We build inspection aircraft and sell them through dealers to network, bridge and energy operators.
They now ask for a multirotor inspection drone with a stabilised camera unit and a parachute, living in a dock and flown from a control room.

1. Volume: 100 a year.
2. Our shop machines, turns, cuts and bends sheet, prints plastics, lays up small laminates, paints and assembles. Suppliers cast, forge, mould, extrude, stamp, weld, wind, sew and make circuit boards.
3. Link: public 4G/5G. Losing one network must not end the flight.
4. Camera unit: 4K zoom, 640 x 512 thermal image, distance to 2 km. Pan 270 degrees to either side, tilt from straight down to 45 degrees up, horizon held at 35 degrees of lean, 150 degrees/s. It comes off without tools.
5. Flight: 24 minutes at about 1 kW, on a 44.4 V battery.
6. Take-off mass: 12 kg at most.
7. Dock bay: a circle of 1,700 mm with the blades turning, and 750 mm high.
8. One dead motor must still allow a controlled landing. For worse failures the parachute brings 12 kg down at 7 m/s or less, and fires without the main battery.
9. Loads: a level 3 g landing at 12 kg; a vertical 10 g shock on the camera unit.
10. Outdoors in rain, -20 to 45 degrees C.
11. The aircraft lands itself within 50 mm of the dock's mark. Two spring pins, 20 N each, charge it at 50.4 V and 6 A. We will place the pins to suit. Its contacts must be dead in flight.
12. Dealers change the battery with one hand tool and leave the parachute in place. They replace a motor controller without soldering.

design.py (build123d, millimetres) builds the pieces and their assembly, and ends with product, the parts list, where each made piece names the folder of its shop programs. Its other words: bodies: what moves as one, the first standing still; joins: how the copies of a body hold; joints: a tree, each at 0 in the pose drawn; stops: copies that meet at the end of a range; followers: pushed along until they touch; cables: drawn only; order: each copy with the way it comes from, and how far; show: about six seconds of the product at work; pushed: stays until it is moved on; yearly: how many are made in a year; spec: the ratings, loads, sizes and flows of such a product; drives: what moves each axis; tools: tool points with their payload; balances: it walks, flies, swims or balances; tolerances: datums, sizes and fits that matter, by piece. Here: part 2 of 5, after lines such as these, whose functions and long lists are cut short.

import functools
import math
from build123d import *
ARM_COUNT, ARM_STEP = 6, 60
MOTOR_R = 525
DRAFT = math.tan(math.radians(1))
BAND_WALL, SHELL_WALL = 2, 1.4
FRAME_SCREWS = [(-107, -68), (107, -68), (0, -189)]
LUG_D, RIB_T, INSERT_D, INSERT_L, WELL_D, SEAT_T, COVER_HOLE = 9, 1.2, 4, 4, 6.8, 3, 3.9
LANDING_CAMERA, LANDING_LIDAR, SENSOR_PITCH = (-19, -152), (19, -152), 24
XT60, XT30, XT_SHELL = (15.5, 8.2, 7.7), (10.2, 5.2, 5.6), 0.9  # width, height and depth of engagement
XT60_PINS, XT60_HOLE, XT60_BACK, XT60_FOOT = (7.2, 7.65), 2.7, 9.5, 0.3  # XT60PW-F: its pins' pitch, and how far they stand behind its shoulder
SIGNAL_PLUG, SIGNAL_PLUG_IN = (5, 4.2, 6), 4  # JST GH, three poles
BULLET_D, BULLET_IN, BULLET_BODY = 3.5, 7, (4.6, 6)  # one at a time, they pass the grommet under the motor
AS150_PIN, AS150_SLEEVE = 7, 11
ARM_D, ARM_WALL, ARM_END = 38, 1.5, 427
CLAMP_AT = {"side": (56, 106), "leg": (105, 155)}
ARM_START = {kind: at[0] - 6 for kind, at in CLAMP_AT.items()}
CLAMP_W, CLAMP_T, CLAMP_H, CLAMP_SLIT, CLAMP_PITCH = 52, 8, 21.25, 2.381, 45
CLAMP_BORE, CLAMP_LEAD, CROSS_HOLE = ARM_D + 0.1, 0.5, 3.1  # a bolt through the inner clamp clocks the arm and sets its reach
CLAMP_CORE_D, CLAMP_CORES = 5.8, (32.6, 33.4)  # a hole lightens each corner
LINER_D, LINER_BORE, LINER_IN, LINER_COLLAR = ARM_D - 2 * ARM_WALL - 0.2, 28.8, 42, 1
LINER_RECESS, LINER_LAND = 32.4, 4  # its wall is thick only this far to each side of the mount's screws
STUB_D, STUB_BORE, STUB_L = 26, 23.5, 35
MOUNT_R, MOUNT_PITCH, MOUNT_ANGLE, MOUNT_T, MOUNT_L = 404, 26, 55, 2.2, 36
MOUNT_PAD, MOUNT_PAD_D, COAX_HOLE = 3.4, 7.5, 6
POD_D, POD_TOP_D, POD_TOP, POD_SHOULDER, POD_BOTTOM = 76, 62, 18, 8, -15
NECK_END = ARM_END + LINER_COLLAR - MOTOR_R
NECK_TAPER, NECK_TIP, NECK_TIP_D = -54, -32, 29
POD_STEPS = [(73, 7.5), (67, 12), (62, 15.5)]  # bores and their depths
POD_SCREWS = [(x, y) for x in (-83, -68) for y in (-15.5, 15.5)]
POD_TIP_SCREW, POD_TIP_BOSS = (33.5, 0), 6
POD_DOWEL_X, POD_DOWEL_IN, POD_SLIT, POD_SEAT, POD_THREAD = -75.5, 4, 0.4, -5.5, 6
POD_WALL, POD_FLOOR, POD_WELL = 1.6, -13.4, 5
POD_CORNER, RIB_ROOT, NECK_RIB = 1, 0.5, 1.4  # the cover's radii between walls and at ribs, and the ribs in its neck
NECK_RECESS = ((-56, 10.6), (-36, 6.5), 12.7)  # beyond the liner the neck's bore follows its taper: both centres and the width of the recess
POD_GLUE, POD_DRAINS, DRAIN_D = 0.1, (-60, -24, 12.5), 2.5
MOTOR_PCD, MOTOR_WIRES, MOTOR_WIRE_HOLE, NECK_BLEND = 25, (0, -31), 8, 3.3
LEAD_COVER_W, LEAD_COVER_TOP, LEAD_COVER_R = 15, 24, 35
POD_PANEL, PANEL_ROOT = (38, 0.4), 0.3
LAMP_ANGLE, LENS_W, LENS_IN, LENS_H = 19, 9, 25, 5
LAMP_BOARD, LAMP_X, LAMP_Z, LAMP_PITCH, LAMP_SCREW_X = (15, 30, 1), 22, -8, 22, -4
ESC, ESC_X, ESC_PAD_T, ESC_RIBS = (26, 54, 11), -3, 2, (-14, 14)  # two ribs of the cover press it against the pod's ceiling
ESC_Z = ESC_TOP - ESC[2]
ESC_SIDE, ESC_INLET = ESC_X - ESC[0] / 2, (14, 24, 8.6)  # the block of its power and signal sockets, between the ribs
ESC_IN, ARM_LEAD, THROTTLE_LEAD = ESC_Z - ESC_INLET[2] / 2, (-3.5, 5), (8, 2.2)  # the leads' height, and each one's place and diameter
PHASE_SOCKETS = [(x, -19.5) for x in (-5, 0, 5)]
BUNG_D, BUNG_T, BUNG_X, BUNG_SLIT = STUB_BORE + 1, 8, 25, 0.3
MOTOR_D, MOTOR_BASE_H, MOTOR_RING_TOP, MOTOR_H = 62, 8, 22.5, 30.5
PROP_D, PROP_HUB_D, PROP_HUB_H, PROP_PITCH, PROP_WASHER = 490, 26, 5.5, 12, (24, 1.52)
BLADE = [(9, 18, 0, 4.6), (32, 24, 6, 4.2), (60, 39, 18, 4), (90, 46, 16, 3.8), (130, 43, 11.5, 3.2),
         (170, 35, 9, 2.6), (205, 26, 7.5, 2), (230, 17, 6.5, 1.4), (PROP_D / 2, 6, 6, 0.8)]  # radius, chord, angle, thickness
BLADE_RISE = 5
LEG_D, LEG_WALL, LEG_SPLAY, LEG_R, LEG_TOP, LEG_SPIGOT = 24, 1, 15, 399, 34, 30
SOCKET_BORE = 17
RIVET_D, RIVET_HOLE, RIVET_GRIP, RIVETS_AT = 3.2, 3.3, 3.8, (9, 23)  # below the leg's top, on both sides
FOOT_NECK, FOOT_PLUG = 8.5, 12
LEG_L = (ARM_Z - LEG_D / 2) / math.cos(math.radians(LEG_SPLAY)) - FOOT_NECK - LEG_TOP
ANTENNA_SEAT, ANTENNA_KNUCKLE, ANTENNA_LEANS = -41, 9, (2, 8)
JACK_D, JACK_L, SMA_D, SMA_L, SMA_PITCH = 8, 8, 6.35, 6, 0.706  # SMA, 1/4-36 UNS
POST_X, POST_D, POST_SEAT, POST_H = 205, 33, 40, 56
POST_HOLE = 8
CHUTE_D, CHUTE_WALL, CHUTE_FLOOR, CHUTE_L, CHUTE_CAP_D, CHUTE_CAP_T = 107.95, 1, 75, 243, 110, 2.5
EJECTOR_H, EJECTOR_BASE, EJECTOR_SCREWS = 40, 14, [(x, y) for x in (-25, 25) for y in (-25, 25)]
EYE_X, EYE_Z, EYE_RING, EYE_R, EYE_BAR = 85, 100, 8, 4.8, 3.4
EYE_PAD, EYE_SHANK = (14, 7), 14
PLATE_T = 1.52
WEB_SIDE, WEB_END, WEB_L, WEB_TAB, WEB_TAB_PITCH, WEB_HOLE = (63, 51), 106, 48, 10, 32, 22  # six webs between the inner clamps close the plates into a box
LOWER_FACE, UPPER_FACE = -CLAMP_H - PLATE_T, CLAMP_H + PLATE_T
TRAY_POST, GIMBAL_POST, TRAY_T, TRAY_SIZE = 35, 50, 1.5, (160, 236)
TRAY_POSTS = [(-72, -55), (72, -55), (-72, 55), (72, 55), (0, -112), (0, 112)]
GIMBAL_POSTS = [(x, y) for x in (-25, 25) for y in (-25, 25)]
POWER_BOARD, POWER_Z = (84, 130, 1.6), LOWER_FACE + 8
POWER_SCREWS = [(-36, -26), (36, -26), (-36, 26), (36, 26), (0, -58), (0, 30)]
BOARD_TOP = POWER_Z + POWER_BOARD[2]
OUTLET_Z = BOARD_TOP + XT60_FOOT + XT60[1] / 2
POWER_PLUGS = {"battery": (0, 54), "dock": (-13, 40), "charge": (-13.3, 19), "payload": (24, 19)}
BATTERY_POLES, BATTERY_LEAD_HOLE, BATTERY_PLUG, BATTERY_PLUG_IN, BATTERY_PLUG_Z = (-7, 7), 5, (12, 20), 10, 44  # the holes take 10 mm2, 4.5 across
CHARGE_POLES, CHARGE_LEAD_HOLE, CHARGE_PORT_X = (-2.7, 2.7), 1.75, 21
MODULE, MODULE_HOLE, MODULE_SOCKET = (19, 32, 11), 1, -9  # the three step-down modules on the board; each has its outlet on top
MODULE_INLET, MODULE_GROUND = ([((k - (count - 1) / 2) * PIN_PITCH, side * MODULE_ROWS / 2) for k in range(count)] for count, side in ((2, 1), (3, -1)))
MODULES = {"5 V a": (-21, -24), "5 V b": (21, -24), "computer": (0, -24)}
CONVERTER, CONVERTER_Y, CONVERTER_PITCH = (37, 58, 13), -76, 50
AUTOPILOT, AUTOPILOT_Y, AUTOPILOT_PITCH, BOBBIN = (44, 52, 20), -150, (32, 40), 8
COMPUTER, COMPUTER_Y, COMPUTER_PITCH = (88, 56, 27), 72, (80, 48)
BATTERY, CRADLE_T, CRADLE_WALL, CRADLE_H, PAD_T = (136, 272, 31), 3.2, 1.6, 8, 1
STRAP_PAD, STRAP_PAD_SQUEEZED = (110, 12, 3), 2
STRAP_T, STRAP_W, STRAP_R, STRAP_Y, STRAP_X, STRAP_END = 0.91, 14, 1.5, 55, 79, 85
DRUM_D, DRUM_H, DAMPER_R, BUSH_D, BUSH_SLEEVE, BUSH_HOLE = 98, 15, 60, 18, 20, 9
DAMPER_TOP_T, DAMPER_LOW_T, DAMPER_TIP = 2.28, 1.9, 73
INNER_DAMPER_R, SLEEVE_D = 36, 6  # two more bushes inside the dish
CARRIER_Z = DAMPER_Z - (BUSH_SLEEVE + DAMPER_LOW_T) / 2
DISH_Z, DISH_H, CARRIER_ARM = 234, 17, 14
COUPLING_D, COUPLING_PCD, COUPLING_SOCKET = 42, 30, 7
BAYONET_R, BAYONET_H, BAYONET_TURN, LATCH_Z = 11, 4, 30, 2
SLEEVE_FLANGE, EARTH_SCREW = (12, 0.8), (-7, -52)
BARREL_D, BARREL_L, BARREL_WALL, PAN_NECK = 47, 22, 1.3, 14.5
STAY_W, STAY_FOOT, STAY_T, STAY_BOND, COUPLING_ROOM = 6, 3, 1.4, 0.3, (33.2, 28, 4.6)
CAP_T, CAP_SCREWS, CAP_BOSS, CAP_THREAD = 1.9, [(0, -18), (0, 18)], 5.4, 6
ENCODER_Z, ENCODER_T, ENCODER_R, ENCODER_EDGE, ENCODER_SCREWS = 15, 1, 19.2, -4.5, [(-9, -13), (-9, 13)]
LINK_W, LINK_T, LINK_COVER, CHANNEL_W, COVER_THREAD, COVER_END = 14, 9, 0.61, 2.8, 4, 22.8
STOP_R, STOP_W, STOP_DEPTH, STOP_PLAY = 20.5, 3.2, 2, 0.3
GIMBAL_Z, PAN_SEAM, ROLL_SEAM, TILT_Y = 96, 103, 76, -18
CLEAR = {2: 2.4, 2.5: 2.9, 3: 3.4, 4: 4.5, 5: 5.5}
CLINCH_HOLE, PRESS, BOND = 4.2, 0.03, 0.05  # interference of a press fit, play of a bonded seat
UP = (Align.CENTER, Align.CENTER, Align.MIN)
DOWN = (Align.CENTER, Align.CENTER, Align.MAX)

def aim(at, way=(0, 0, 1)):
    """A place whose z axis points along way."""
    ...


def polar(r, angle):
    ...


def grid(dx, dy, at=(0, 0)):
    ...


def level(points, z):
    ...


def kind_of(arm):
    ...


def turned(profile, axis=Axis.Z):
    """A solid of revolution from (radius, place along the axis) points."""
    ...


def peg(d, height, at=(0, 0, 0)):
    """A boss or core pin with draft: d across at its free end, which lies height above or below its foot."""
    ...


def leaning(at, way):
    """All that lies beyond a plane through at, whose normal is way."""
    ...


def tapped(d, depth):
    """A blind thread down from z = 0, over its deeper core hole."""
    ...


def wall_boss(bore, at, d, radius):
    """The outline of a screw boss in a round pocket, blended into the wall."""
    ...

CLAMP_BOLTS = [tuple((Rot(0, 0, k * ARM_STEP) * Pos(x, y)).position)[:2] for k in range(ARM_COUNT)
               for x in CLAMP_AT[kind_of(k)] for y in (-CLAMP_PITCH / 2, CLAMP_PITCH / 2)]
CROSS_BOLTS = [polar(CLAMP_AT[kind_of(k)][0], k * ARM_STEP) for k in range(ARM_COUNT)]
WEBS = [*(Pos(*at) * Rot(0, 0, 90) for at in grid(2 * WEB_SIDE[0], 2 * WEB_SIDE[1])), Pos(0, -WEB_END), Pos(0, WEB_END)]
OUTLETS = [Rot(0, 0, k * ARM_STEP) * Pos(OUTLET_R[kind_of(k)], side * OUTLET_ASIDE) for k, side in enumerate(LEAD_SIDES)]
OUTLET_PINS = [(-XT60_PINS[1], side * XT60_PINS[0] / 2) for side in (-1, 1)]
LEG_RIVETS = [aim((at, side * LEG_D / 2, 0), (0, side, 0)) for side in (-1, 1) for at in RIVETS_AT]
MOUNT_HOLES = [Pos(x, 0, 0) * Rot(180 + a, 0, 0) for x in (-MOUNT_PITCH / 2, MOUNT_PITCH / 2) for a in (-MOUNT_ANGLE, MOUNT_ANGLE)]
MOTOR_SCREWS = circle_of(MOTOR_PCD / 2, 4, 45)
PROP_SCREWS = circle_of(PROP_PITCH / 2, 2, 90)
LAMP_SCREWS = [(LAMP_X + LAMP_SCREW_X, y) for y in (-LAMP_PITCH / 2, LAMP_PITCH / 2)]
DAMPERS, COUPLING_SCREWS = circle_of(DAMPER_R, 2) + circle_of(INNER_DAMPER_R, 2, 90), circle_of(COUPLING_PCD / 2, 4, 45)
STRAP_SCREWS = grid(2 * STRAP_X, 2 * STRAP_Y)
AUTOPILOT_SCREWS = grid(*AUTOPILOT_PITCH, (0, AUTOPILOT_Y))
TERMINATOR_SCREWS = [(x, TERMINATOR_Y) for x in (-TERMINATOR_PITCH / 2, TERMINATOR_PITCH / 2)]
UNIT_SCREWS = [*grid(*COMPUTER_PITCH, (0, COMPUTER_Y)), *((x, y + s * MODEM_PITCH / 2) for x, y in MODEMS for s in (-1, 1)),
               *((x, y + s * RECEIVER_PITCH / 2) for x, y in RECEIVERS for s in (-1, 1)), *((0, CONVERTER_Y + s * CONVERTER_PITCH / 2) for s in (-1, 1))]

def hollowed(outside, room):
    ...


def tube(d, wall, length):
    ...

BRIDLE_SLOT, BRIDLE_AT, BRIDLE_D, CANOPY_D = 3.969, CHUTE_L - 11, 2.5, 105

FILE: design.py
PATCH, CHUTE_LEAD, FILLER_W = (14, 18, 0.3), 0.5, 4.1
CHUTE_DRAIN_D = 4
CHUTE_DRAIN_AT = EJECTOR_BASE + CHUTE_DRAIN_D / 2


def make_parachute_tube():
    """Along x. The bridle's two slots are open at the rim, so that the cords leave with the canopy."""
    with BuildPart() as case:
        add(tube(CHUTE_D, CHUTE_WALL, CHUTE_L))
        chamfer(case.edges().filter_by(GeomType.CIRCLE).group_by(Axis.X)[-1].sort_by(SortBy.RADIUS)[0], CHUTE_LEAD)
        with BuildSketch():
            SlotCenterPoint((CHUTE_L, 0), (BRIDLE_AT, 0), BRIDLE_SLOT)
            with Locations((CHUTE_DRAIN_AT, 0)):  # two drains, level with the ejector's base, open into the cup's well
                Circle(CHUTE_DRAIN_D / 2)
        extrude(amount=CHUTE_D, both=True, mode=Mode.SUBTRACT)
    return case.part


def make_slot_filler():
    """It makes the tube's wall whole under the cap's O-ring, and leaves with the cord. Lying flat, the rim toward x."""
    with BuildPart() as filler:
        with BuildSketch():
            Rectangle(CHUTE_L - BRIDLE_AT, FILLER_W, align=(Align.MIN, Align.CENTER))
            Circle(FILLER_W / 2)
            Circle(BRIDLE_D / 2, mode=Mode.SUBTRACT)
        extrude(amount=CHUTE_WALL)
    return filler.part


def make_slot_patch():
    """It holds the filler in a bridle slot, and tears when the canopy leaves. It hangs from z = 0, on the side toward x."""
    width, height, thickness = PATCH
    with BuildPart() as patch:
        Cylinder(CHUTE_D / 2 + thickness, height, align=DOWN)
        Cylinder(CHUTE_D / 2, height, align=DOWN, mode=Mode.SUBTRACT)
        Box(CHUTE_D, width, height, align=(Align.MIN, Align.CENTER, Align.MAX), mode=Mode.INTERSECT)
        with Locations((CHUTE_D / 2, 0, BRIDLE_AT - CHUTE_L)):
            Cylinder(BRIDLE_D / 2 + 0.1, 4, rotation=(0, 90, 0), mode=Mode.SUBTRACT)
    return patch.part


SEAL_Z, SEAL_SEAT, CAP_SKIRT, CAP_BORE = -4, 100.6, 7.5, 98  # for an O-ring 100 x 3, squeezed by 11 %


def make_parachute_cap():
    """An O-ring holds it in the tube and, with the slots' fillers, keeps rain out, until the ejector pushes it off."""
    plug, seat = CHUTE_D / 2 - CHUTE_WALL - 0.5, SEAL_SEAT / 2
    with BuildPart() as cap:
        add(turned([(0, 1), (CAP_BORE / 2, 1), (CAP_BORE / 2, -CAP_SKIRT), (plug - 0.5, -CAP_SKIRT), (plug, 0.5 - CAP_SKIRT), (plug, SEAL_Z - 2), (seat, SEAL_Z - 2),
                    (seat, SEAL_Z + 2), (plug, SEAL_Z + 2), (plug, 0), (CHUTE_CAP_D / 2, 0), (CHUTE_CAP_D / 2, CHUTE_CAP_T), (0, CHUTE_CAP_T)]))
        fillet(cap.edges().group_by(Axis.Z)[-1], 1.2)
    return cap.part


def make_ejector():
    with BuildPart() as ejector:
        Cylinder(CHUTE_D / 2 - CHUTE_WALL - 0.1, EJECTOR_BASE, align=UP)
        Cylinder(16, EJECTOR_H, align=UP)
        with Locations((0, 0, EJECTOR_H)):
            Cylinder(CHUTE_D / 2 - 2, 2, align=DOWN)
        with Locations(*EJECTOR_SCREWS):
            Cylinder(1.5, 8, align=UP, mode=Mode.SUBTRACT)
    return ejector.part


def make_canopy():
    top = CHUTE_L + 1 - EJECTOR_H
    with BuildPart() as canopy:
        add(turned([(0, 0), (CANOPY_D / 2 - 4, 0), (CANOPY_D / 2, 6), (CANOPY_D / 2, top - 24), (CAP_BORE / 2 - 1, top - 12), (CAP_BORE / 2 - 3, top), (0, top)]))
    return canopy.part


def make_eye_bolt():
    with BuildPart() as eye:
        add(turned([(0, -EYE_SHANK), (2, -EYE_SHANK), (2, 0), (4.5, 0), (4.5, 1.4), (2.5, 3.4), (0, 3.4)]))
        with Locations(Pos(0, 0, EYE_RING) * Rot(90, 0, 0)):
            Torus(EYE_R, EYE_BAR / 2)
    return eye.part


# ======== Plugs ========

def keyed(size, inset=0):
    """The section of an XT connector. Two corners are cut, so that it goes in one way only."""
    with BuildSketch() as outline:
        Rectangle(size[0] - 2 * inset, size[1] - 2 * inset)
        chamfer(outline.vertices().group_by(Axis.X)[0], size[1] / 3 - 0.6 * inset)
    return outline.sketch


def socket_half(size, length):
    """The live half: its body hangs from z = 0, and its nose stands up."""
    with BuildPart() as half:
        extrude(keyed(size), amount=-length)
        extrude(keyed(size, XT_SHELL - PRESS / 2), amount=size[2])
    return half.part


def pin_half(size, length):
    """It stands on z = 0, over the other half's nose."""
    with BuildPart() as half:
        extrude(keyed(size), amount=length)
        extrude(keyed(size, XT_SHELL), amount=size[2], mode=Mode.SUBTRACT)
    return half.part


def make_arm_outlet():
    """It lies on the board, its nose toward x."""
    with BuildPart() as outlet:
        with Locations(Plane.YZ.location * Pos(0, OUTLET_Z - BOARD_TOP)):
            add(socket_half(XT60, XT60_BACK))
        Box(XT60_BACK, XT60[0] - 4, 1, align=(Align.MAX, Align.CENTER, Align.MIN))
        with Locations(*OUTLET_PINS):
            Cylinder(XT60_HOLE / 2 - 0.1, POWER_BOARD[2] + 1, align=DOWN)
    return outlet.part


def make_signal_plug():
    with BuildPart() as plug:
        Box(*SIGNAL_PLUG, align=DOWN)
    return plug.part


def make_phase_plug():
    with BuildPart() as plug:
        Cylinder((BULLET_D + PRESS) / 2, BULLET_IN, align=UP)
        Cylinder(BULLET_BODY[0] / 2, BULLET_BODY[1], align=DOWN)
    return plug.part


def make_battery_plug(sleeve):
    """One pole: plus has a pin and minus a sleeve, so that neither goes into the other's socket. It passes the hole in a web."""
    d, length = BATTERY_PLUG
    with BuildPart() as plug:
        Cylinder(d / 2, length, align=UP)
        Cylinder(((AS150_SLEEVE if sleeve else AS150_PIN) + PRESS) / 2, BATTERY_PLUG_IN, align=DOWN)
        if sleeve:
            Cylinder(AS150_PIN / 2, BATTERY_PLUG_IN, align=DOWN, mode=Mode.SUBTRACT)
    return plug.part


# ======== Frame ========

def plate_outline(nose):
    """A centre plate: a corner beside each clamp, and a tongue toward nose and tail."""
    quarter = [(113, 76), (106, 126), (56, 155), *nose]
    half = [*quarter, *[(-x, y) for x, y in reversed(quarter)]]
    with BuildSketch() as outline:
        Polygon(*half, *[(-x, -y) for x, y in half], align=None)
        fillet(outline.vertices(), 5)
        with Locations(*[Rot(0, 0, k * ARM_STEP) * Pos(sum(CLAMP_AT[kind_of(k)]) / 2, 0) for k in range(ARM_COUNT)]):
            Circle(15, mode=Mode.SUBTRACT)
        with Locations(*CLAMP_BOLTS):
            Circle(CLEAR[3] / 2, mode=Mode.SUBTRACT)
        with Locations(*CROSS_BOLTS):
            Circle(CROSS_HOLE / 2, mode=Mode.SUBTRACT)
        with Locations(*WEBS):
            with GridLocations(WEB_TAB_PITCH, 0, 2, 1):
                Rectangle(WEB_TAB + 0.2, PLATE_T + 0.2, mode=Mode.SUBTRACT)
        with Locations(*grid(186, 104)):
            RectangleRounded(16, 36, 7, mode=Mode.SUBTRACT)
    return outline.sketch


def make_lower_plate():
    with BuildPart() as plate:
        with BuildSketch():
            add(plate_outline([(28, 178), (7, 195)]))
            RectangleRounded(38, 42, 6, mode=Mode.SUBTRACT)
            with Locations((0, -81), (0, 81)):
                RectangleRounded(46, 32, 10, mode=Mode.SUBTRACT)
            with Locations(*grid(76, 104)):
                RectangleRounded(34, 32, 10, mode=Mode.SUBTRACT)
            with Locations((0, AUTOPILOT_Y), (0, -AUTOPILOT_Y)):
                RectangleRounded(20, 50, 8, mode=Mode.SUBTRACT)
            with Locations(*TRAY_POSTS, *GIMBAL_POSTS, *AUTOPILOT_SCREWS, *TERMINATOR_SCREWS, *FRAME_SCREWS, *[(-x, -y) for x, y in FRAME_SCREWS]):
                Circle(CLEAR[3] / 2, mode=Mode.SUBTRACT)
            with Locations(*POWER_SCREWS):
                Circle(CLINCH_HOLE / 2, mode=Mode.SUBTRACT)
        extrude(amount=PLATE_T)
    return plate.part


def make_upper_plate():
    """The power board comes out through either of its two large windows."""
    with BuildPart() as plate:
        with BuildSketch():
            add(plate_outline([]))
            with Locations((0, -45), (0, 45)):
                RectangleRounded(88, 76, 8, mode=Mode.SUBTRACT)
            with Locations((0, -132), (0, 132)):
                RectangleRounded(64, 30, 12, mode=Mode.SUBTRACT)
            with Locations(*[(x + math.copysign(5, x), side * y) for x, y in FRAME_SCREWS[:2] for side in (-1, 1)]):  # for the driver
                SlotCenterToCenter(10, 9, mode=Mode.SUBTRACT)
            with Locations(*STRAP_SCREWS):
                Circle(CLINCH_HOLE / 2, mode=Mode.SUBTRACT)
        extrude(amount=PLATE_T)
    return plate.part


def make_frame_web():
    """Lying flat. It stands between the plates, and its tabs are bonded in their slots."""
    with BuildPart() as web:
        with BuildSketch():
            Rectangle(WEB_L, 2 * CLAMP_H)
            with GridLocations(WEB_TAB_PITCH, 0, 2, 1):
                Rectangle(WEB_TAB, 2 * UPPER_FACE)
            Circle(WEB_HOLE / 2, mode=Mode.SUBTRACT)
        extrude(amount=PLATE_T)
    return web.part


def make_web_grommet():
    """Round the hole of a web that lies on z = 0."""
    r = WEB_HOLE / 2
    with BuildPart() as grommet:
        add(turned([(r - 1, -1), (r + 1.5, -1), (r + 1.5, 0), (r, 0), (r, PLATE_T), (r + 1.5, PLATE_T), (r + 1.5, PLATE_T + 1), (r - 1, PLATE_T + 1)]))
    return grommet.part


def make_root_clamp():
    """A slit collar, lying flat: the tube comes in from +z, and the plates lie toward +y and -y."""
    with BuildPart() as clamp:
        with BuildSketch():
            RectangleRounded(CLAMP_W, 2 * CLAMP_H, 1)
            Circle(CLAMP_BORE / 2, mode=Mode.SUBTRACT)
            with GridLocations(*CLAMP_CORES, 2, 2):
                Circle(CLAMP_CORE_D / 2, mode=Mode.SUBTRACT)
        extrude(amount=CLAMP_T / 2, both=True)
        chamfer(clamp.edges().group_by(Axis.Z)[-1].filter_by(GeomType.CIRCLE).sort_by(SortBy.RADIUS)[-1], CLAMP_LEAD)
        Box(CLAMP_W, CLAMP_SLIT, CLAMP_T, align=(Align.MIN, Align.CENTER, Align.CENTER), mode=Mode.SUBTRACT)
        with Locations((-CLAMP_PITCH / 2, 0), (CLAMP_PITCH / 2, 0)):
            Cylinder(CLEAR[3] / 2, 3 * CLAMP_H, rotation=(90, 0, 0), mode=Mode.SUBTRACT)
        Cylinder(CROSS_HOLE / 2, 3 * CLAMP_H, rotation=(90, 0, 0), mode=Mode.SUBTRACT)
    return clamp.part


def make_electronics_tray():
    with BuildPart() as tray:
        with BuildSketch():
            RectangleRounded(*TRAY_SIZE, 30)
            RectangleRounded(66, 70, 8, mode=Mode.SUBTRACT)
            with Locations((0, COMPUTER_Y + 4)):
                RectangleRounded(64, 50, 8, mode=Mode.SUBTRACT)
            with Locations((0, CONVERTER_Y)):
                RectangleRounded(28, 38, 8, mode=Mode.SUBTRACT)
            with Locations((-60, 82), (60, 82)):
                RectangleRounded(18, 34, 8, mode=Mode.SUBTRACT)
            with Locations(*TRAY_POSTS, *UNIT_SCREWS):
                Circle(CLEAR[3] / 2, mode=Mode.SUBTRACT)
        extrude(amount=-TRAY_T)
    return tray.part


def make_battery_cradle():
    w, l = BATTERY[0] + 0.6, BATTERY[1] + 0.6
    with BuildPart() as cradle:
        with BuildSketch():
            RectangleRounded(w + 2 * CRADLE_WALL, l + 2 * CRADLE_WALL, 12 + CRADLE_WALL)
        extrude(amount=CRADLE_H)
        with BuildSketch(Plane.XY.offset(CRADLE_T)):
            RectangleRounded(w, l, 12)
            with Locations((0, -STRAP_Y), (0, STRAP_Y)):
                Rectangle(2 * STRAP_END, STRAP_W + 1)
            Rectangle(40, l + 10)
        extrude(amount=CRADLE_H, mode=Mode.SUBTRACT)
        with BuildSketch():
            with Locations((0, -STRAP_Y), (0, STRAP_Y)):
                RectangleRounded(2 * STRAP_END, STRAP_W, 3)
        extrude(amount=CRADLE_T)
        with BuildSketch():
            RectangleRounded(w - 10, 2 * STRAP_Y - STRAP_W, 4)
            with Locations((0, -96.5), (0, 96.5)):
                RectangleRounded(w - 10, 69, 8)
            with Locations(*STRAP_SCREWS):
                Circle(CLEAR[3] / 2)
        extrude(amount=CRADLE_H, mode=Mode.SUBTRACT)
        with Locations(*[at for at in CLAMP_BOLTS if abs(at[0]) < 80 and abs(at[1]) < 145]):
            Cylinder(3.3, CRADLE_T, align=UP, mode=Mode.SUBTRACT)
    return cradle.part


def make_battery_pad():
    """It keeps the battery off the bolts' heads."""
    with BuildPart() as pad:
        with BuildSketch():
            RectangleRounded(*BATTERY[:2], 12)
        extrude(amount=PAD_T)
    return pad.part


def make_strap_pad():
    """The strap squeezes it by a third onto the battery."""
    with BuildPart() as pad:
        with BuildSketch():
            RectangleRounded(*STRAP_PAD[:2], 2)
        extrude(amount=STRAP_PAD[2])
    return pad.part


STRAP_SIDE, STRAP_H = BATTERY[0] / 2 + 0.5 + STRAP_T / 2, PAD_T + BATTERY[2] + STRAP_PAD_SQUEEZED


def make_battery_strap():
    low, high = STRAP_T / 2, STRAP_H + STRAP_T / 2
    with BuildPart() as strap:
        with BuildSketch(Plane.XZ):
            with BuildLine():
                FilletPolyline((-STRAP_END, low), (-STRAP_SIDE, low), (-STRAP_SIDE, high), (STRAP_SIDE, high), (STRAP_SIDE, low),
                               (STRAP_END, low), radius=STRAP_R + STRAP_T / 2)
            trace(line_width=STRAP_T)
        extrude(amount=STRAP_W / 2, both=True)
        with Locations((-STRAP_X, 0), (STRAP_X, 0)):
            Cylinder(CLEAR[3] / 2, 4, mode=Mode.SUBTRACT)
    return strap.part


def make_power_board():
    with BuildPart() as board:
        with BuildSketch():
            RectangleRounded(*POWER_BOARD[:2], 4)
            with Locations(*POWER_SCREWS):
                Circle(1.6, mode=Mode.SUBTRACT)
            for leads, poles, hole in (("battery", BATTERY_POLES, BATTERY_LEAD_HOLE), ("charge", CHARGE_POLES, CHARGE_LEAD_HOLE)):
                with Locations(*[Pos(*POWER_PLUGS[leads]) * Pos(x, 0) for x in poles]):
                    Circle(hole / 2, mode=Mode.SUBTRACT)
            with Locations(*[outlet * Pos(*pin) for outlet in OUTLETS for pin in OUTLET_PINS]):
                Circle(XT60_HOLE / 2, mode=Mode.SUBTRACT)
            with Locations(*[Pos(*at) * Pos(*pin) for at in MODULES.values() for pin in MODULE_INLET + MODULE_GROUND]):
                Circle(MODULE_HOLE / 2, mode=Mode.SUBTRACT)
        extrude(amount=POWER_BOARD[2])
    return board.part


def cased_unit(size, holes, d=3, depth=6, corner=3):
    """A bought box that stands on z = 0, with tapped holes from below."""
    with BuildPart() as unit:
        with BuildSketch():
            RectangleRounded(*size[:2], corner)
        extrude(amount=size[2])
        chamfer(unit.edges().group_by(Axis.Z)[-1], corner / 3)
        if holes:
            with Locations(*holes):
                Cylinder(d / 2, depth, align=UP, mode=Mode.SUBTRACT)
    return unit.part


def make_step_down_module():
    with BuildPart() as module:
        add(cased_unit(MODULE, [], corner=1.5))
        with Locations(*MODULE_INLET, *MODULE_GROUND):
            Cylinder(MODULE_HOLE / 2 - 0.1, POWER_BOARD[2] + 1, align=DOWN)
    return module.part


def pair(pitch):
    return [(0, -pitch / 2), (0, pitch / 2)]


def make_computer():
    w, l, h = COMPUTER
    with BuildPart() as computer:
        add(cased_unit((w, l, 12), grid(*COMPUTER_PITCH)))
        with Locations((0, 0, 12)):
            with GridLocations(4, 0, 17, 1):
                Box(1.2, l - 10, h - 19, align=UP)
        with Locations((0, 0, h - 7)):
            Box(40, 40, 7, align=UP)
            Cylinder(18.5, 7, align=UP, mode=Mode.SUBTRACT)
            Cylinder(8, 6, align=UP)
            with PolarLocations(12.5, 7):
                Box(10, 1, 5, align=UP)
    return computer.part


def battery_port(x, z=BATTERY_PLUG_Z):
    """A place on the battery's rear end; z points to the tail."""
    return Plane((x, BATTERY[1] / 2, z), (-1, 0, 0), (0, 1, 0)).location


def make_battery():
    minus, plus, charge = (battery_port(x, BATTERY_PLUG_Z - BATTERY_Z - PAD_T) for x in (*BATTERY_POLES, CHARGE_PORT_X))
    port = pin_half(XT30, XT30[2]) - socket_half(XT30, 1)
    with BuildPart() as battery:
        with BuildSketch():
            RectangleRounded(*BATTERY[:2], 12)
        extrude(amount=BATTERY[2])
        fillet(battery.edges().group_by(Axis.Z)[-1], 5)
        with Locations(plus):
            Cylinder(AS150_PIN / 2, BATTERY_PLUG_IN, align=DOWN, mode=Mode.SUBTRACT)
        with Locations(minus):
            Cylinder(AS150_SLEEVE / 2, BATTERY_PLUG_IN, align=DOWN, mode=Mode.SUBTRACT)
        with Locations(minus * Pos(0, 0, -BATTERY_PLUG_IN)):
            Cylinder(AS150_PIN / 2, BATTERY_PLUG_IN - 2, align=UP)
        with Locations(charge * Pos(0, 0, -XT30[2])):
            add(port, mode=Mode.SUBTRACT)
    return battery.part


def make_landing_sensor(height):
    with BuildPart() as sensor:
        add(cased_unit((24, 31, height), pair(SENSOR_PITCH), 2.5))
        Cylinder(7, SHELL_WALL, align=DOWN)
    return sensor.part


def make_bobbin():
    with BuildPart() as bobbin:
        Cylinder(BOBBIN / 2, BOBBIN, align=UP)
        Cylinder(1.5, BOBBIN + 5, align=UP)
        Cylinder(1.5, 5.5, align=UP, mode=Mode.SUBTRACT)
    return bobbin.part


# ======== Arms ========

def arm_tube(kind):
    """Along x from its inner end."""
    start = ARM_START[kind]
    with BuildPart() as arm:
        add(tube(ARM_D, ARM_WALL, ARM_END - start))
        with Locations((CLAMP_AT[kind][0] - start, 0, 0)):
            Cylinder(CROSS_HOLE / 2, 2 * ARM_D, mode=Mode.SUBTRACT)
        with Locations(*[Pos(MOUNT_R - start, 0, 0) * hole for hole in MOUNT_HOLES]):
            Cylinder(CLEAR[3] / 2, ARM_D, align=UP, mode=Mode.SUBTRACT)
        with Locations((MOUNT_R - start, 0, 0)):  # antenna lead, or drain
            Cylinder(COAX_HOLE / 2, ARM_D, align=DOWN, mode=Mode.SUBTRACT)
        if kind == "side":  # the satellite antenna's lead and the parachute's trigger lead
            with Locations((POST_X - start, 0, 0)):
                Cylinder(POST_HOLE / 2, ARM_D, align=UP, mode=Mode.SUBTRACT)
    return arm.part


LINER_OUTSIDE = [(LINER_D / 2 - 0.5, -LINER_IN), (LINER_D / 2, 0.5 - LINER_IN), (LINER_D / 2, 0), (ARM_D / 2, 0), (ARM_D / 2, LINER_COLLAR),
                 (STUB_D / 2, LINER_COLLAR), (STUB_D / 2, STUB_L - 0.4), (STUB_D / 2 - 0.4, STUB_L)]
LINER_INSIDE = [(LINER_BORE / 2, -LINER_IN), (LINER_BORE / 2, -5), (STUB_BORE / 2, -1), (STUB_BORE / 2, STUB_L)]
LINER_DOWEL_X = POD_DOWEL_X + MOTOR_R - ARM_END
LINER_RECESS_X = [MOUNT_R - ARM_END + side * (MOUNT_PITCH / 2 - LINER_LAND) for side in (-1, 1)]


def make_arm_liner():
    with BuildPart() as liner:
        add(turned([*LINER_OUTSIDE, *reversed(LINER_INSIDE)], Axis.X))
        with Locations((MOUNT_R - ARM_END, 0, 0)):
            Cylinder(LINER_RECESS / 2, MOUNT_PITCH - 2 * LINER_LAND, rotation=(0, 90, 0), mode=Mode.SUBTRACT)
        with Locations(*[Pos(MOUNT_R - ARM_END, 0, 0) * hole for hole in MOUNT_HOLES]):
            Cylinder(3 / 2, ARM_D, align=UP, mode=Mode.SUBTRACT)
        with Locations((MOUNT_R - ARM_END, 0, 0)):
            Cylinder(COAX_HOLE / 2, ARM_D, align=DOWN, mode=Mode.SUBTRACT)
        with Locations((LINER_DOWEL_X, 0, 0)):
            Cylinder(3.2 / 2, ARM_D, align=UP, mode=Mode.SUBTRACT)
    return liner.part


def make_arm_bung():
    """It keeps spray that gets into the drained pod out of the arm, and so out of the hull. The leads are laid into its slits, which close as it is pushed in."""
    with BuildPart() as bung:
        with BuildSketch():
            Circle(BUNG_D / 2)
            for across, d in (ARM_LEAD, THROTTLE_LEAD):
                with Locations((-ESC_IN, across)):
                    Circle(d / 2, mode=Mode.SUBTRACT)
                    Rectangle(BUNG_SLIT, BUNG_D, align=(Align.CENTER, Align.MIN if across > 0 else Align.MAX), mode=Mode.SUBTRACT)
        extrude(amount=BUNG_T)
    return bung.part


def pod_neck():
    return turned([(0, NECK_END), (ARM_D / 2, NECK_END), (ARM_D / 2, NECK_TAPER), (NECK_TIP_D / 2, NECK_TIP), (0, NECK_TIP)], Axis.X).rotate(Axis.X, 180)


def pod_bore(beyond=0, play=0):
    return Solid.make_cylinder(STUB_D / 2 + play, beyond - NECK_END - 24, Plane((NECK_END - beyond, 0, 0), z_dir=(1, 0, 0)))


def pod_room(d):
    """One step of the pod's hollow, round the boss of its tip screw."""
    with BuildSketch() as room:
        Circle(d / 2)
        add(wall_boss(d, POD_TIP_SCREW, POD_TIP_BOSS, 3.4), mode=Mode.SUBTRACT)
    return room.sketch


def pod_outside():
    with BuildPart() as pod:
        add(turned([(0, 0), (POD_D / 2, 0), (POD_D / 2, POD_SHOULDER), (POD_TOP_D / 2, POD_TOP), (0, POD_TOP)]))
        add(pod_neck())
        split(bisect_by=Plane.XY)
        fillet(pod.edges().filter_by(GeomType.BSPLINE), NECK_BLEND)
    return pod.part


def neck_recess():
    first, last, width = NECK_RECESS
    with BuildPart() as recess:
        with BuildSketch(Plane.XZ):
            SlotArc(Edge.make_line(first, last), width)
        revolve(axis=Axis.X)
    return recess.part.rotate(Axis.X, 180)

def make_motor_pod():
    with BuildPart() as pod:
        add(pod_outside())
        for d, depth in POD_STEPS:
            extrude(pod_room(d), amount=depth, dir=(0, 0, 1), mode=Mode.SUBTRACT)
        add([pod_bore(play=POD_GLUE), neck_recess()], mode=Mode.SUBTRACT)
        with BuildSketch():
            with Locations(*MOTOR_SCREWS):
                Circle(CLEAR[3] / 2)
            with Locations(MOTOR_WIRES):
                Circle(MOTOR_WIRE_HOLE / 2)
        extrude(amount=POD_TOP, mode=Mode.SUBTRACT)
        with Locations(*[aim((x, y, 0), (0, 0, -1)) for x, y in [*POD_SCREWS, POD_TIP_SCREW]]):
            add(tapped(2.5, POD_THREAD), mode=Mode.SUBTRACT)
        with Locations((POD_DOWEL_X, 0, 0)):
            Cylinder(1.5, STUB_D / 2 + POD_DOWEL_IN, align=UP, mode=Mode.SUBTRACT)
    return pod.part


def lens_block(play=0):
    """The wedge that a lens, or with play its window, takes from the cover; it narrows upward."""
    with BuildPart() as block:
        with BuildSketch():
            with Locations((LENS_IN - 6 * play, 0)):
                Rectangle(20, LENS_W + 2 * play, align=(Align.MIN, Align.CENTER))
        extrude(amount=LENS_H, taper=4)
    return block.part


def controller_rib(height):
    with BuildPart() as web:
        with BuildSketch():
            Rectangle(ESC[0] - 6, RIB_T)
        extrude(amount=height, taper=0.6)
    return web.part


def controller_port(across):
    """A place on the controller's block of sockets; z points into the block."""
    return Pos(ESC_SIDE, across, ESC_IN) * Plane.YZ.location


def make_motor_controller():
    """In the pod's coordinates. All its leads are plugged, so that it can be changed once the cover is off."""
    with BuildPart() as controller:
        with Locations((ESC_X, 0, ESC_Z)):
            add(cased_unit(ESC, []))
        with Locations((ESC_SIDE, 0, ESC_Z)):
            Box(*ESC_INLET, align=(Align.MIN, Align.CENTER, Align.MAX))
        with BuildSketch(controller_port(ARM_LEAD[0])):
            add(keyed(XT60, XT_SHELL))
        extrude(amount=XT60[2], mode=Mode.SUBTRACT)
        with Locations(controller_port(THROTTLE_LEAD[0])):
            Box(SIGNAL_PLUG[0] - PRESS, SIGNAL_PLUG[1] - PRESS, SIGNAL_PLUG_IN, align=UP, mode=Mode.SUBTRACT)
        with Locations(*level(PHASE_SOCKETS, ESC_Z)):
            Cylinder(BULLET_D / 2, BULLET_IN, align=UP, mode=Mode.SUBTRACT)
    return controller.part


def make_controller_pad():
    """It leads the controller's heat into the pod, round the motor's screws."""
    with BuildPart() as pad:
        with BuildSketch():
            with Locations((ESC_X, 0)):
                RectangleRounded(*ESC[:2], 3)
            with Locations(*MOTOR_SCREWS):
                Circle(3.2, mode=Mode.SUBTRACT)
        extrude(amount=-ESC_PAD_T)
    return pad.part


def neck_room():
    """The hollow of the cover's neck, round the screws' bosses and a rib between each pair."""
    r, tip, root = ARM_D / 2 - POD_WALL, STUB_D / 2 - 1, NECK_RIB / 2 + 0.2
    ribs = [corner for x in sorted({x for x, y in POD_SCREWS}) for corner in ((x - root, r), (x - NECK_RIB / 2, tip), (x + NECK_RIB / 2, tip), (x + root, r))]
    with BuildPart() as room:
        with BuildSketch(Plane.XZ) as profile:
            Polygon((NECK_END + 2, 0), (NECK_END + 2, tip), (NECK_END + 2.6, r), *ribs, (NECK_TAPER, r), (NECK_TIP, tip), (NECK_TIP, 0), align=None)
            end, *roots, taper = profile.vertices().group_by(Axis.Y)[-1].sort_by(Axis.X)
            fillet(roots, RIB_ROOT)
            fillet(profile.vertices().sort_by_distance(end)[0], POD_CORNER)
        revolve(axis=Axis.X)
        split(bisect_by=Plane.XY.offset(0.5), keep=Keep.BOTTOM)
        add([peg(POD_WELL + 2.4, 21, (x, y, -20)) for x, y in POD_SCREWS], mode=Mode.SUBTRACT)
        fillet(room.edges(Select.NEW).filter_by(lambda edge: edge.center().Z < 0), RIB_ROOT)
    return room.part


def pod_cover():
    """Its outside, and the room in it. A slit along the neck lets the screws squeeze the liner."""
    r = POD_D / 2
    windows = [lens_block(0.1).moved(Rot(0, 0, angle) * Pos(0, 0, POD_BOTTOM)) for angle in (-LAMP_ANGLE, LAMP_ANGLE)]
    ribs = [Pos(ESC_X, y, POD_FLOOR - 0.1) * controller_rib(ESC_Z - POD_FLOOR + 0.1) for y in ESC_RIBS]
    with BuildPart() as outside:
        add(peg(2 * (r + POD_BOTTOM * DRAFT), POD_BOTTOM))
        fillet(outside.edges().group_by(Axis.Z)[0], POD_CORNER + POD_WALL)
        add(pod_neck() - leaning((NECK_END, 0, 0), (-1, 0, -DRAFT)))
        split(bisect_by=Plane.XY, keep=Keep.BOTTOM)
        fillet([e for e in outside.edges() if e.geom_type in (GeomType.BSPLINE, GeomType.HYPERBOLA) and e.center().X > NECK_TAPER], NECK_BLEND)
        add([peg(CLEAR[2.5] - 0.1, 17, (*at, -16)) for at in [*POD_SCREWS, POD_TIP_SCREW]], mode=Mode.SUBTRACT)
        add([peg(POD_WELL, 14, (x, y, POD_SEAT - 14)) for x, y in POD_SCREWS], mode=Mode.SUBTRACT)
        add(peg(*POD_PANEL, (0, 0, POD_BOTTOM)), mode=Mode.SUBTRACT)
        fillet(outside.edges(Select.LAST).sort_by(Axis.Z)[-1], PANEL_ROOT)
        add([peg(DRAIN_D, 8, (x, 0, -20)) for x in POD_DRAINS], mode=Mode.SUBTRACT)
        add(windows, mode=Mode.SUBTRACT)
        add(ribs)
    with BuildPart() as room:
        with BuildSketch():
            Circle(r - POD_WALL)
            add(wall_boss(POD_D - 2 * POD_WALL, POD_TIP_SCREW, POD_TIP_BOSS, POD_CORNER), mode=Mode.SUBTRACT)
        extrude(amount=POD_FLOOR, taper=math.degrees(math.atan(DRAFT)))
        fillet(room.edges().group_by(Axis.Z)[0], POD_CORNER)
        add([*ribs, *(peg(5, LAMP_Z - POD_BOTTOM, (x, y, POD_BOTTOM)) for x, y in LAMP_SCREWS)], mode=Mode.SUBTRACT)
        fillet([e for foot in room.faces().sort_by(Axis.Z)[0].inner_wires() for e in foot.edges()], RIB_ROOT)
        add([peg(1.6, -6, (x, y, LAMP_Z)) for x, y in LAMP_SCREWS])
        add(neck_room())
        add(windows, mode=Mode.SUBTRACT)
        add(pod_bore(2) - leaning((NECK_END - 1.5, 0, 0), (-1, 0, -4 * DRAFT)))
        with Locations((NECK_END, 0, -POD_SLIT)):
            Box(2 * (NECK_TAPER - NECK_END), ARM_D + 2, 1, align=UP)
        add(Pos(NECK_END / 3, 0, 0) * Box(180, 110, 25, align=UP, mode=Mode.PRIVATE) - ribs)
    return outside.part, room.part


def make_pod_cover():
    return hollowed(*pod_cover())


def make_pod_lens():
    with BuildPart() as lens:
        add(lens_block())
        Cylinder(POD_D / 2 + POD_BOTTOM * DRAFT, LENS_H, align=UP, mode=Mode.INTERSECT)
        with Locations((0, 0, POD_FLOOR - POD_BOTTOM)):
            Cylinder(POD_D / 2 + POD_BOTTOM * DRAFT - POD_WALL, LENS_H, align=UP, mode=Mode.SUBTRACT)
    return lens.part


def make_lead_cover():
    """It lies on the pod's shoulder, over the motor's three leads."""
    with BuildPart() as cover:
        for half, wall, mode in ((LEAD_COVER_W / 2, 0, Mode.ADD), (MOTOR_WIRE_HOLE / 2 + 0.5, 1, Mode.SUBTRACT)):
            with BuildSketch(Plane.YZ):
                Polygon((-25, POD_SHOULDER), (wall - POD_D / 2, POD_SHOULDER), (wall - LEAD_COVER_R, LEAD_COVER_TOP - wall), (-25, LEAD_COVER_TOP - wall), align=None)
            extrude(amount=half, both=True, mode=mode)
        add(turned([(0, 0), (POD_D / 2, 0), (POD_D / 2, POD_SHOULDER), (POD_TOP_D / 2 + 0.1, POD_TOP - 0.1), (POD_TOP_D / 2 + 0.1, 30), (0, 30)]), mode=Mode.SUBTRACT)
        split(bisect_by=Plane.XY.offset(POD_SHOULDER + 2.5))
    return cover.part


def make_lamp_board():
    with BuildPart() as board:
        with BuildSketch():
            RectangleRounded(*LAMP_BOARD[:2], 2)
            with Locations(*[(x - LAMP_X, y) for x, y in LAMP_SCREWS]):
                Circle(1.2, mode=Mode.SUBTRACT)
        extrude(amount=LAMP_BOARD[2])
    return board.part


def mount_shell():
    """A shell that is screwed under an arm, with a flat along each side for the screws' heads."""
    r, pad = ARM_D / 2 + MOUNT_T, ARM_D / 2 + MOUNT_PAD
    with BuildPart() as shell:
        with BuildSketch(Plane.YZ):
            Circle(r)
            flats = [[(Rot(0, 0, side * MOUNT_ANGLE) * Pos(across, -pad)).position for across in (-MOUNT_PAD_D / 2, MOUNT_PAD_D / 2)] for side in (-1, 1)]
            Polygon(*[tuple(p)[:2] for p in (*flats[0], Vector(0, 1 - r), *flats[1], Vector(pad - 1, -6), Vector(1 - pad, -6))], align=None)
        extrude(amount=MOUNT_L / 2, both=True)
        with BuildSketch(Plane.XZ):
            with Locations((0, -26.5)):
                RectangleRounded(MOUNT_L, 40, 4)
        extrude(amount=30, both=True, mode=Mode.INTERSECT)
    return shell.part


def arm_saddle(body, holes=True):
    """The shell, joined to the body that hangs from it."""
    with BuildPart() as saddle:
        add([mount_shell(), body])
        Cylinder(ARM_D / 2, 80, rotation=(0, 90, 0), mode=Mode.SUBTRACT)
        if holes:
            with Locations(*MOUNT_HOLES):
                Cylinder(CLEAR[3] / 2, ARM_D, align=UP, mode=Mode.SUBTRACT)
    return saddle.part


LEG_AXIS = Pos(LEG_R - MOUNT_R, 0, 0) * Rot(0, -LEG_SPLAY, 0)
SOCKET_RIVETS = [LEG_AXIS * Pos(0, 0, -LEG_TOP) * Rot(0, 90, 0) * rivet for rivet in LEG_RIVETS]


def socket_post():
    r, end = LEG_D / 2 - LEG_WALL - 0.15, -LEG_TOP - LEG_SPIGOT
    return LEG_AXIS * turned([(0, -13), (LEG_D / 2 + 0.5, -13), (LEG_D / 2, -26), (LEG_D / 2, -LEG_TOP), (r, -LEG_TOP), (r, end + 1), (r - 1, end), (0, end)])


def make_leg_socket(holes=True):
    with BuildPart() as socket:
        add(arm_saddle(socket_post(), holes))
        with Locations(LEG_AXIS):
            Cylinder(SOCKET_BORE / 2, 80, align=DOWN, mode=Mode.SUBTRACT)
        if holes:
            with Locations(*SOCKET_RIVETS):
                Cylinder(RIVET_HOLE / 2, LEG_D / 2, align=DOWN, mode=Mode.SUBTRACT)
    return socket.part


def make_leg():
    with BuildPart() as leg:
        add(tube(LEG_D, LEG_WALL, LEG_L))
        with Locations(*LEG_RIVETS):
            Cylinder(RIVET_HOLE / 2, LEG_D / 2, align=DOWN, mode=Mode.SUBTRACT)
    return leg.part


def make_blind_rivet():
    """As set, under its head on z = 0."""
    r = RIVET_D / 2
    with BuildPart() as rivet:
        add(turned([(0, -0.5), (0.9, -0.5), (0.9, 0.9), (2, 0.7), (3, 0.2), (3, 0), (r, 0), (r, -RIVET_GRIP), (2.2, -RIVET_GRIP), (2.2, -RIVET_GRIP - 1.4),
                    (r, -RIVET_GRIP - 2.4), (0, -RIVET_GRIP - 2.4)]))
    return rivet.part


FOOT_BORE = 12


def make_foot():
    r, plug = LEG_D / 2, LEG_D / 2 - LEG_WALL
    with BuildPart() as foot:
        with BuildSketch(Plane.XZ):
            with BuildLine():
                ball = CenterArc((0, -FOOT_NECK), r, -90, 90)
                cup = CenterArc((0, -FOOT_NECK), FOOT_BORE / 2, -90, 90)
                Polyline(ball @ 1, (r, 0), (plug, 0), (plug, FOOT_PLUG - 1), (plug - 1, FOOT_PLUG), (FOOT_BORE / 2 + 0.5, FOOT_PLUG), cup @ 1)
                Line(cup @ 0, ball @ 0)
            make_face()
        revolve(axis=Axis.Z)
        Cylinder(DRAIN_D / 2, FOOT_NECK + r, align=DOWN, mode=Mode.SUBTRACT)  # it drains arm and leg
    return foot.part


def make_antenna_mount():
    with BuildPart() as mount:
        add(arm_saddle(turned([(0, -13), (12.5, -13), (11, -25), (9.5, ANTENNA_SEAT + 3), (7.5, ANTENNA_SEAT), (0, ANTENNA_SEAT)])))
        Cylinder(JACK_D / 2 + 0.1, -ANTENNA_SEAT, align=DOWN, mode=Mode.SUBTRACT)
    return mount.part


def make_antenna_jack():
    with BuildPart() as jack:
        Cylinder(JACK_D / 2, JACK_L, align=DOWN)
        Cylinder(SMA_D / 2, SMA_L, align=UP)
    return jack.part


def make_antenna_base():
    """It stands on z = 0, and its fork takes the paddle's knuckle."""
    with BuildPart() as base:
        add(turned([(SMA_D / 2, 0), (6.5, 0), (6.5, ANTENNA_KNUCKLE - 2), (5.5, ANTENNA_KNUCKLE + 5), (0, ANTENNA_KNUCKLE + 5), (0, SMA_L + 0.5), (SMA_D / 2, SMA_L + 0.5)]))
        with Locations((0, 0, ANTENNA_KNUCKLE - 1.9)):
            Box(20, 5, 20, align=UP, mode=Mode.SUBTRACT)
    return base.part


def make_antenna_paddle():
    """From the knuckle along z."""
    with BuildPart() as paddle:
        Cylinder(1.8, 5, rotation=(90, 0, 0))
        with BuildSketch(Plane.XZ):
            Polygon((-1.5, 0), (1.5, 0), (5, 7), (-5, 7), align=None)
        extrude(amount=2.5, both=True)
        add(turned([(0, 6.2), (6, 6.2), (6.5, 31), (0, 31)]))
        with BuildSketch(Plane.XY.offset(30)):
            SlotOverall(24, 13.5)
        extrude(amount=147)
        fillet(paddle.edges().group_by(Axis.Z)[-1], 4)
    return paddle.part


def make_satellite_antenna():
    with BuildPart() as antenna:
        Cylinder(POST_D / 2, POST_H, align=UP)
        fillet(antenna.edges().group_by(Axis.Z)[-1], 1.5)
        Cylinder(SMA_D / 2, SMA_L + 0.5, align=UP, mode=Mode.SUBTRACT)
    return antenna.part



MOTOR_TOWER, MOTOR_SHAFT, MOTOR_BEARING, MOTOR_BEARINGS_Z, MOTOR_STATOR_D = 19, 6, 15, (3, 18), 54


def wound_stator(bore, d, z0, z1, teeth, overhang):
    """A laminated star with a coil on each tooth."""
    yoke = bore / 2 + 0.3 * (d - bore) / 2
    coil = 2 * (yoke + 0.4) * math.tan(math.pi / teeth) - 0.3
    with BuildPart() as stator:
        with BuildSketch(Plane.XY.offset(z0)):
            Circle(yoke)
            with PolarLocations(d / 4, teeth):
                Rectangle(d / 2 - 0.4, coil / 2)
            with PolarLocations(d / 2 - 0.6, teeth):
                Rectangle(0.9, 0.75 * math.pi * d / teeth)
            Circle(bore / 2, mode=Mode.SUBTRACT)
        extrude(amount=z1 - z0)
        with Locations((0, 0, (z0 + z1) / 2)):
            with PolarLocations((yoke + d / 2 - 0.9) / 2, teeth):
                Box(d / 2 - yoke - 1.7, coil, z1 - z0 + 2 * overhang)
    return stator.part


def magnet_ring(d, wall, bore, z0, z1, poles):
    """A steel flux ring lined with magnets."""
    with BuildPart() as ring:
        with BuildSketch(Plane.XY.offset(z0)):
            Circle(d / 2)
            Circle(d / 2 - wall, mode=Mode.SUBTRACT)
            with PolarLocations((bore + d - wall) / 4, poles):
                Rectangle((d - wall - bore) / 2, 0.78 * math.pi * bore / poles)
        extrude(amount=z1 - z0)
    return ring.part


def make_motor_base():
    r, seat, top = MOTOR_D / 2, MOTOR_BEARING / 2, MOTOR_BEARINGS_Z[1] + 5
    with BuildPart() as base:
        add(turned([(seat, 0), (r, 0), (r, MOTOR_BASE_H - 0.5), (r - 1.5, MOTOR_BASE_H - 0.5), (r - 1.5, 2), (15.5, 2), (15.5, 6.5), (MOTOR_TOWER / 2, 6.5),
                    (MOTOR_TOWER / 2, top), (seat, top), (seat, top - 5), (seat - 1, top - 5), (seat - 1, MOTOR_BEARINGS_Z[0] + 5), (seat, MOTOR_BEARINGS_Z[0] + 5)]))
        with Locations((0, 0, 3.8)):
            with PolarLocations(r, 12):
                Box(5, 9, 3, mode=Mode.SUBTRACT)
        with Locations(MOTOR_WIRES):
            Box(MOTOR_WIRE_HOLE, 9, 5.3, align=UP, mode=Mode.SUBTRACT)
        with Locations(*MOTOR_SCREWS):
            Cylinder(1.5, 6.5, align=UP, mode=Mode.SUBTRACT)
    return base.part


def make_motor_bell():
    r, shaft, top = MOTOR_D / 2, MOTOR_SHAFT / 2, MOTOR_BEARINGS_Z[1] + 5
    with BuildPart() as bell:
        add(turned([(0, 0.8), (4.3, 0.8), (4.3, MOTOR_BEARINGS_Z[0]), (shaft, MOTOR_BEARINGS_Z[0]), (shaft, top), (4.3, top), (4.3, top + 1), (11, top + 1),
                    (13, MOTOR_H - 3.5), (r - 1.6, MOTOR_H - 4.5), (r - 1.6, MOTOR_RING_TOP), (r, MOTOR_RING_TOP), (r, MOTOR_H - 2.5), (r - 1.5, MOTOR_H - 1.5),
                    (PROP_HUB_D / 2, MOTOR_H), (2, MOTOR_H), (2, MOTOR_H + PROP_HUB_H + 1), (0, MOTOR_H + PROP_HUB_H + 1)]))
        with Locations((0, 0, MOTOR_H)):
            with PolarLocations(21, 6):
                Cylinder(6, 6, align=DOWN, mode=Mode.SUBTRACT)
        with Locations(*level(PROP_SCREWS, MOTOR_H)):
            Cylinder(1.5, 6, align=DOWN, mode=Mode.SUBTRACT)
    return bell.part


def ring(bore, d, height):
    with BuildPart() as piece:
        Cylinder(d / 2, height, align=UP)
        Cylinder(bore / 2, height, align=UP, mode=Mode.SUBTRACT)
    return piece.part


def make_propeller(hand):
    """Two blades along x. hand 1 lifts when it turns counter-clockwise, seen from above."""
    sections = []
    for r, chord, angle, thick in BLADE:
        c, s = polar(1, angle)
        camber = 0.003 * chord * angle
        at = lambda u, v: Vector(r, hand * ((0.45 - u) * chord * c - v * s), PROP_HUB_H / 2 + BLADE_RISE * (2 * r / PROP_D) ** 2 + (0.45 - u) * chord * s + v * c)
        back = [at(0, 0.15 * thick), at(0.35, camber + thick / 2), at(1, 0.2)]
        face = [at(1, -0.2), at(0.35, camber - thick / 2), at(0, -0.15 * thick)]
        sections.append(Wire([Edge.make_spline(back, parameters=[0, 0.42, 1]), Edge.make_line(back[-1], face[0]),
                              Edge.make_spline(face, parameters=[0, 0.58, 1]), Edge.make_line(face[-1], back[0])]))
    blade = Solid.make_loft(sections)
    with BuildPart() as propeller:
        Cylinder(PROP_HUB_D / 2, PROP_HUB_H, align=UP)
        add([blade, blade.rotate(Axis.Z, 180)])
        with Locations((0, 0, PROP_HUB_H)):
            Cylinder(PROP_HUB_D / 2 + 0.5, 4, align=UP, mode=Mode.SUBTRACT)
        Cylinder(2.03, 20, mode=Mode.SUBTRACT)
        with Locations(*PROP_SCREWS):
            Cylinder(1.6, 20, mode=Mode.SUBTRACT)
    return propeller.part


def make_propeller_washer():
    with BuildPart() as washer:
        with BuildSketch():
            Circle(PROP_WASHER[0] / 2)
            Circle(2.15, mode=Mode.SUBTRACT)
            with Locations(*PROP_SCREWS):
                Circle(CLEAR[3] / 2, mode=Mode.SUBTRACT)
        extrude(amount=PROP_WASHER[1])
    return washer.part


# ======== Damper ========

DRUM_DUCT = (46, -28)


def make_damper_drum():
    with BuildPart() as drum:
        with BuildSketch():
            Circle(DRUM_D / 2)
            with Locations(DRUM_DUCT):
                Circle(6)
            Circle(DRUM_D / 2 - 1.6, mode=Mode.SUBTRACT)
            with PolarLocations(math.hypot(*GIMBAL_POSTS[0]) + 5, 4, 45):
                SlotOverall(16, 3)
            with Locations(*GIMBAL_POSTS):
                Circle(4)
                Circle(CLEAR[3] / 2, mode=Mode.SUBTRACT)
            with Locations(DRUM_DUCT):
                Circle(3, mode=Mode.SUBTRACT)
        extrude(amount=DRUM_H)
    return drum.part


def make_damper_plate():
    with BuildPart() as plate:
        with BuildSketch() as outline:
            Circle(DRUM_D / 2 + 3)
            SlotOverall(2 * DAMPER_TIP, 28)
            fillet([v for v in outline.vertices() if abs(math.hypot(v.X, v.Y) - DRUM_D / 2 - 3) < 0.1], 10)
            with Locations(EARTH_SCREW):
                Circle(4)
                Circle(2.5 / 2, mode=Mode.SUBTRACT)
            Circle(26, mode=Mode.SUBTRACT)
            with Locations(*GIMBAL_POSTS):
                Circle(CLEAR[3] / 2, mode=Mode.SUBTRACT)
            with Locations(*DAMPERS):
                Circle(CLINCH_HOLE / 2, mode=Mode.SUBTRACT)
        extrude(amount=DAMPER_TOP_T)
    return plate.part


def make_damper_carrier():
    with BuildPart() as carrier:
        with BuildSketch():
            Circle(23)
            Rectangle(2 * DAMPER_R, CARRIER_ARM)
            Rectangle(CARRIER_ARM, 2 * INNER_DAMPER_R)
            with Locations(*DAMPERS):
                Circle(BUSH_D / 2 + 0.5)
                Circle(BUSH_HOLE / 2, mode=Mode.SUBTRACT)
            Circle(9, mode=Mode.SUBTRACT)
            with Locations(*COUPLING_SCREWS):
                Circle(CLEAR[2.5] / 2, mode=Mode.SUBTRACT)
        extrude(amount=DAMPER_LOW_T)
    return carrier.part


def make_damper_dish():
    seat = CARRIER_Z - DISH_Z
    with BuildPart() as dish:
        Cylinder(DRUM_D / 2, DISH_H, align=UP)
        chamfer(dish.edges().group_by(Axis.Z)[0], 0.8)
        with Locations((0, 0, 1.4)):
            Cylinder(DRUM_D / 2 - 1.6, DISH_H, align=UP, mode=Mode.SUBTRACT)
        with Locations(*COUPLING_SCREWS):
            Cylinder(4, seat, align=UP)
            Cylinder(CLEAR[2.5] / 2, seat, align=UP, mode=Mode.SUBTRACT)
        Cylinder(9, seat, align=UP, mode=Mode.SUBTRACT)
        with Locations((0, 0, seat)):
            with PolarLocations(DRUM_D / 2, 2):
                Box(10, CARRIER_ARM + 0.6, DISH_H, align=UP, mode=Mode.SUBTRACT)
        with Locations(*DAMPERS[2:]):
            Cylinder(BUSH_D / 2 + 1.5, 4, mode=Mode.SUBTRACT)
    return dish.part


def make_gel_bush():
    """Two of them grip the carrier between them; z = 0 is the face on the carrier."""
    high = (BUSH_SLEEVE - DAMPER_LOW_T) / 2
    with BuildPart() as bush:
        Cylinder(BUSH_D / 2, high, align=UP)
        fillet(bush.edges().filter_by(GeomType.CIRCLE), 2)
        Cylinder(BUSH_HOLE / 2, DAMPER_LOW_T / 2, align=DOWN)
        Cylinder(SLEEVE_D / 2, 3 * high, mode=Mode.SUBTRACT)
    return bush.part


def make_bush_sleeve():
    """It hangs from z = 0."""
    flange, thickness = SLEEVE_FLANGE
    with BuildPart() as sleeve:
        add(turned([(1.6, 0), (SLEEVE_D / 2, 0), (SLEEVE_D / 2, -BUSH_SLEEVE), (flange / 2, -BUSH_SLEEVE), (flange / 2, -BUSH_SLEEVE - thickness), (1.6, -BUSH_SLEEVE - thickness)]))
    return sleeve.part


COUPLING_Z = GIMBAL_Z + PAN_SEAM + BARREL_L
PLUG_H = DISH_Z - COUPLING_Z - COUPLING_SOCKET
LATCH = aim((-COUPLING_D / 2, 0, LATCH_Z), (-1, 0, 0))


def make_coupling_plug():
    with BuildPart() as plug:
        Cylinder(COUPLING_D / 2, PLUG_H, align=UP)
        with PolarLocations(COUPLING_D / 2, 6):
            Box(1.6, 6, PLUG_H, align=UP)
        Cylinder(BAYONET_R - BOND, PLUG_H + BAYONET_H - 0.1, align=UP)
        with Locations((0, 0, PLUG_H + BAYONET_H - 1.5)):
            with PolarLocations(BAYONET_R, 3):
                Box(3, 5, 1.4, align=UP)  # bayonet lugs
        with Locations(Pos(0, 0, PLUG_H) * LATCH * Pos(0, 0, -5)):
            Cylinder(0.8, COUPLING_D / 2 - BAYONET_R - 2.5, align=DOWN, mode=Mode.SUBTRACT)
        with Locations(*level(CAP_SCREWS, PLUG_H)):
            CounterBoreHole(CLEAR[2.5] / 2, 2.4, PLUG_H - 3)
        with BuildSketch():  # the room under its contacts
            Circle(COUPLING_ROOM[0] / 2)
            Rectangle(COUPLING_D, COUPLING_ROOM[1], mode=Mode.INTERSECT)
        extrude(amount=COUPLING_ROOM[2], mode=Mode.SUBTRACT)
    return plug.part


def make_coupling_socket():
    with BuildPart() as socket:
        Cylinder(COUPLING_D / 2, COUPLING_SOCKET, align=UP)
        Cylinder(BAYONET_R, BAYONET_H, align=UP, mode=Mode.SUBTRACT)
        with Locations((0, 0, BAYONET_H)):
            Cylinder(BAYONET_R + 1.9, 1.5, align=DOWN, mode=Mode.SUBTRACT)
        with PolarLocations(BAYONET_R, 3, -BAYONET_TURN):
            Box(3.6, 5.6, BAYONET_H, align=UP, mode=Mode.SUBTRACT)
        with Locations(LATCH):
            Cylinder(1.5, 7, align=DOWN, mode=Mode.SUBTRACT)
            Cylinder(0.8, COUPLING_D / 2, align=DOWN, mode=Mode.SUBTRACT)
        with Locations(*level(COUPLING_SCREWS, COUPLING_SOCKET)):
            Cylinder(1.25, 6, align=DOWN, mode=Mode.SUBTRACT)
    return socket.part


def make_coupling_latch():
    """Its sprung pin locks the bayonet until the knob is pulled."""
    tip = BAYONET_R - COUPLING_D / 2 - 2
    with BuildPart() as latch:
        add(turned([(0, tip), (0.75, tip), (0.75, -6), (1.5, -6), (1.5, 0), (1.9, 0), (1.9, 1.2), (3, 1.2), (3, 3), (2.4, 3.6), (0, 3.6)]))
    return latch.part


# ======== Gimbal joints ========

def joint_room(d, notch, low_bosses=False):
    """The pocket behind a barrel's or rotor's web: round two screw bosses, and open where an arm comes in."""
    bore = d - 2 * BARREL_WALL
    with BuildSketch() as pocket:
        Circle(bore / 2)
        for at, boss in [(at, CAP_BOSS) for at in CAP_SCREWS] + [(at, 4.4) for at in ENCODER_SCREWS if low_bosses]:
            add(wall_boss(bore, at, boss, 1.7), mode=Mode.SUBTRACT)
        if notch:
            Rectangle(d, LINK_W + 0.1, align=(Align.MIN, Align.CENTER))
    return pocket.sketch


def barrel_outside(pan, front):
    r = BARREL_D / 2
    neck = [(r, PAN_NECK), (COUPLING_D / 2, PAN_NECK + 2.5), (COUPLING_D / 2, BARREL_L)] if pan else [(r, BARREL_L)]
    return [(r, front), *neck]


def stop_arc(middle, half, width=STOP_W):
    """A round-ended arc on the circle of the end stops; half counts to the centres of its ends."""
    with BuildSketch() as arc:
        SlotArc(Edge.make_circle(STOP_R, start_angle=middle - half, end_angle=middle + half), width)
    return arc.sketch
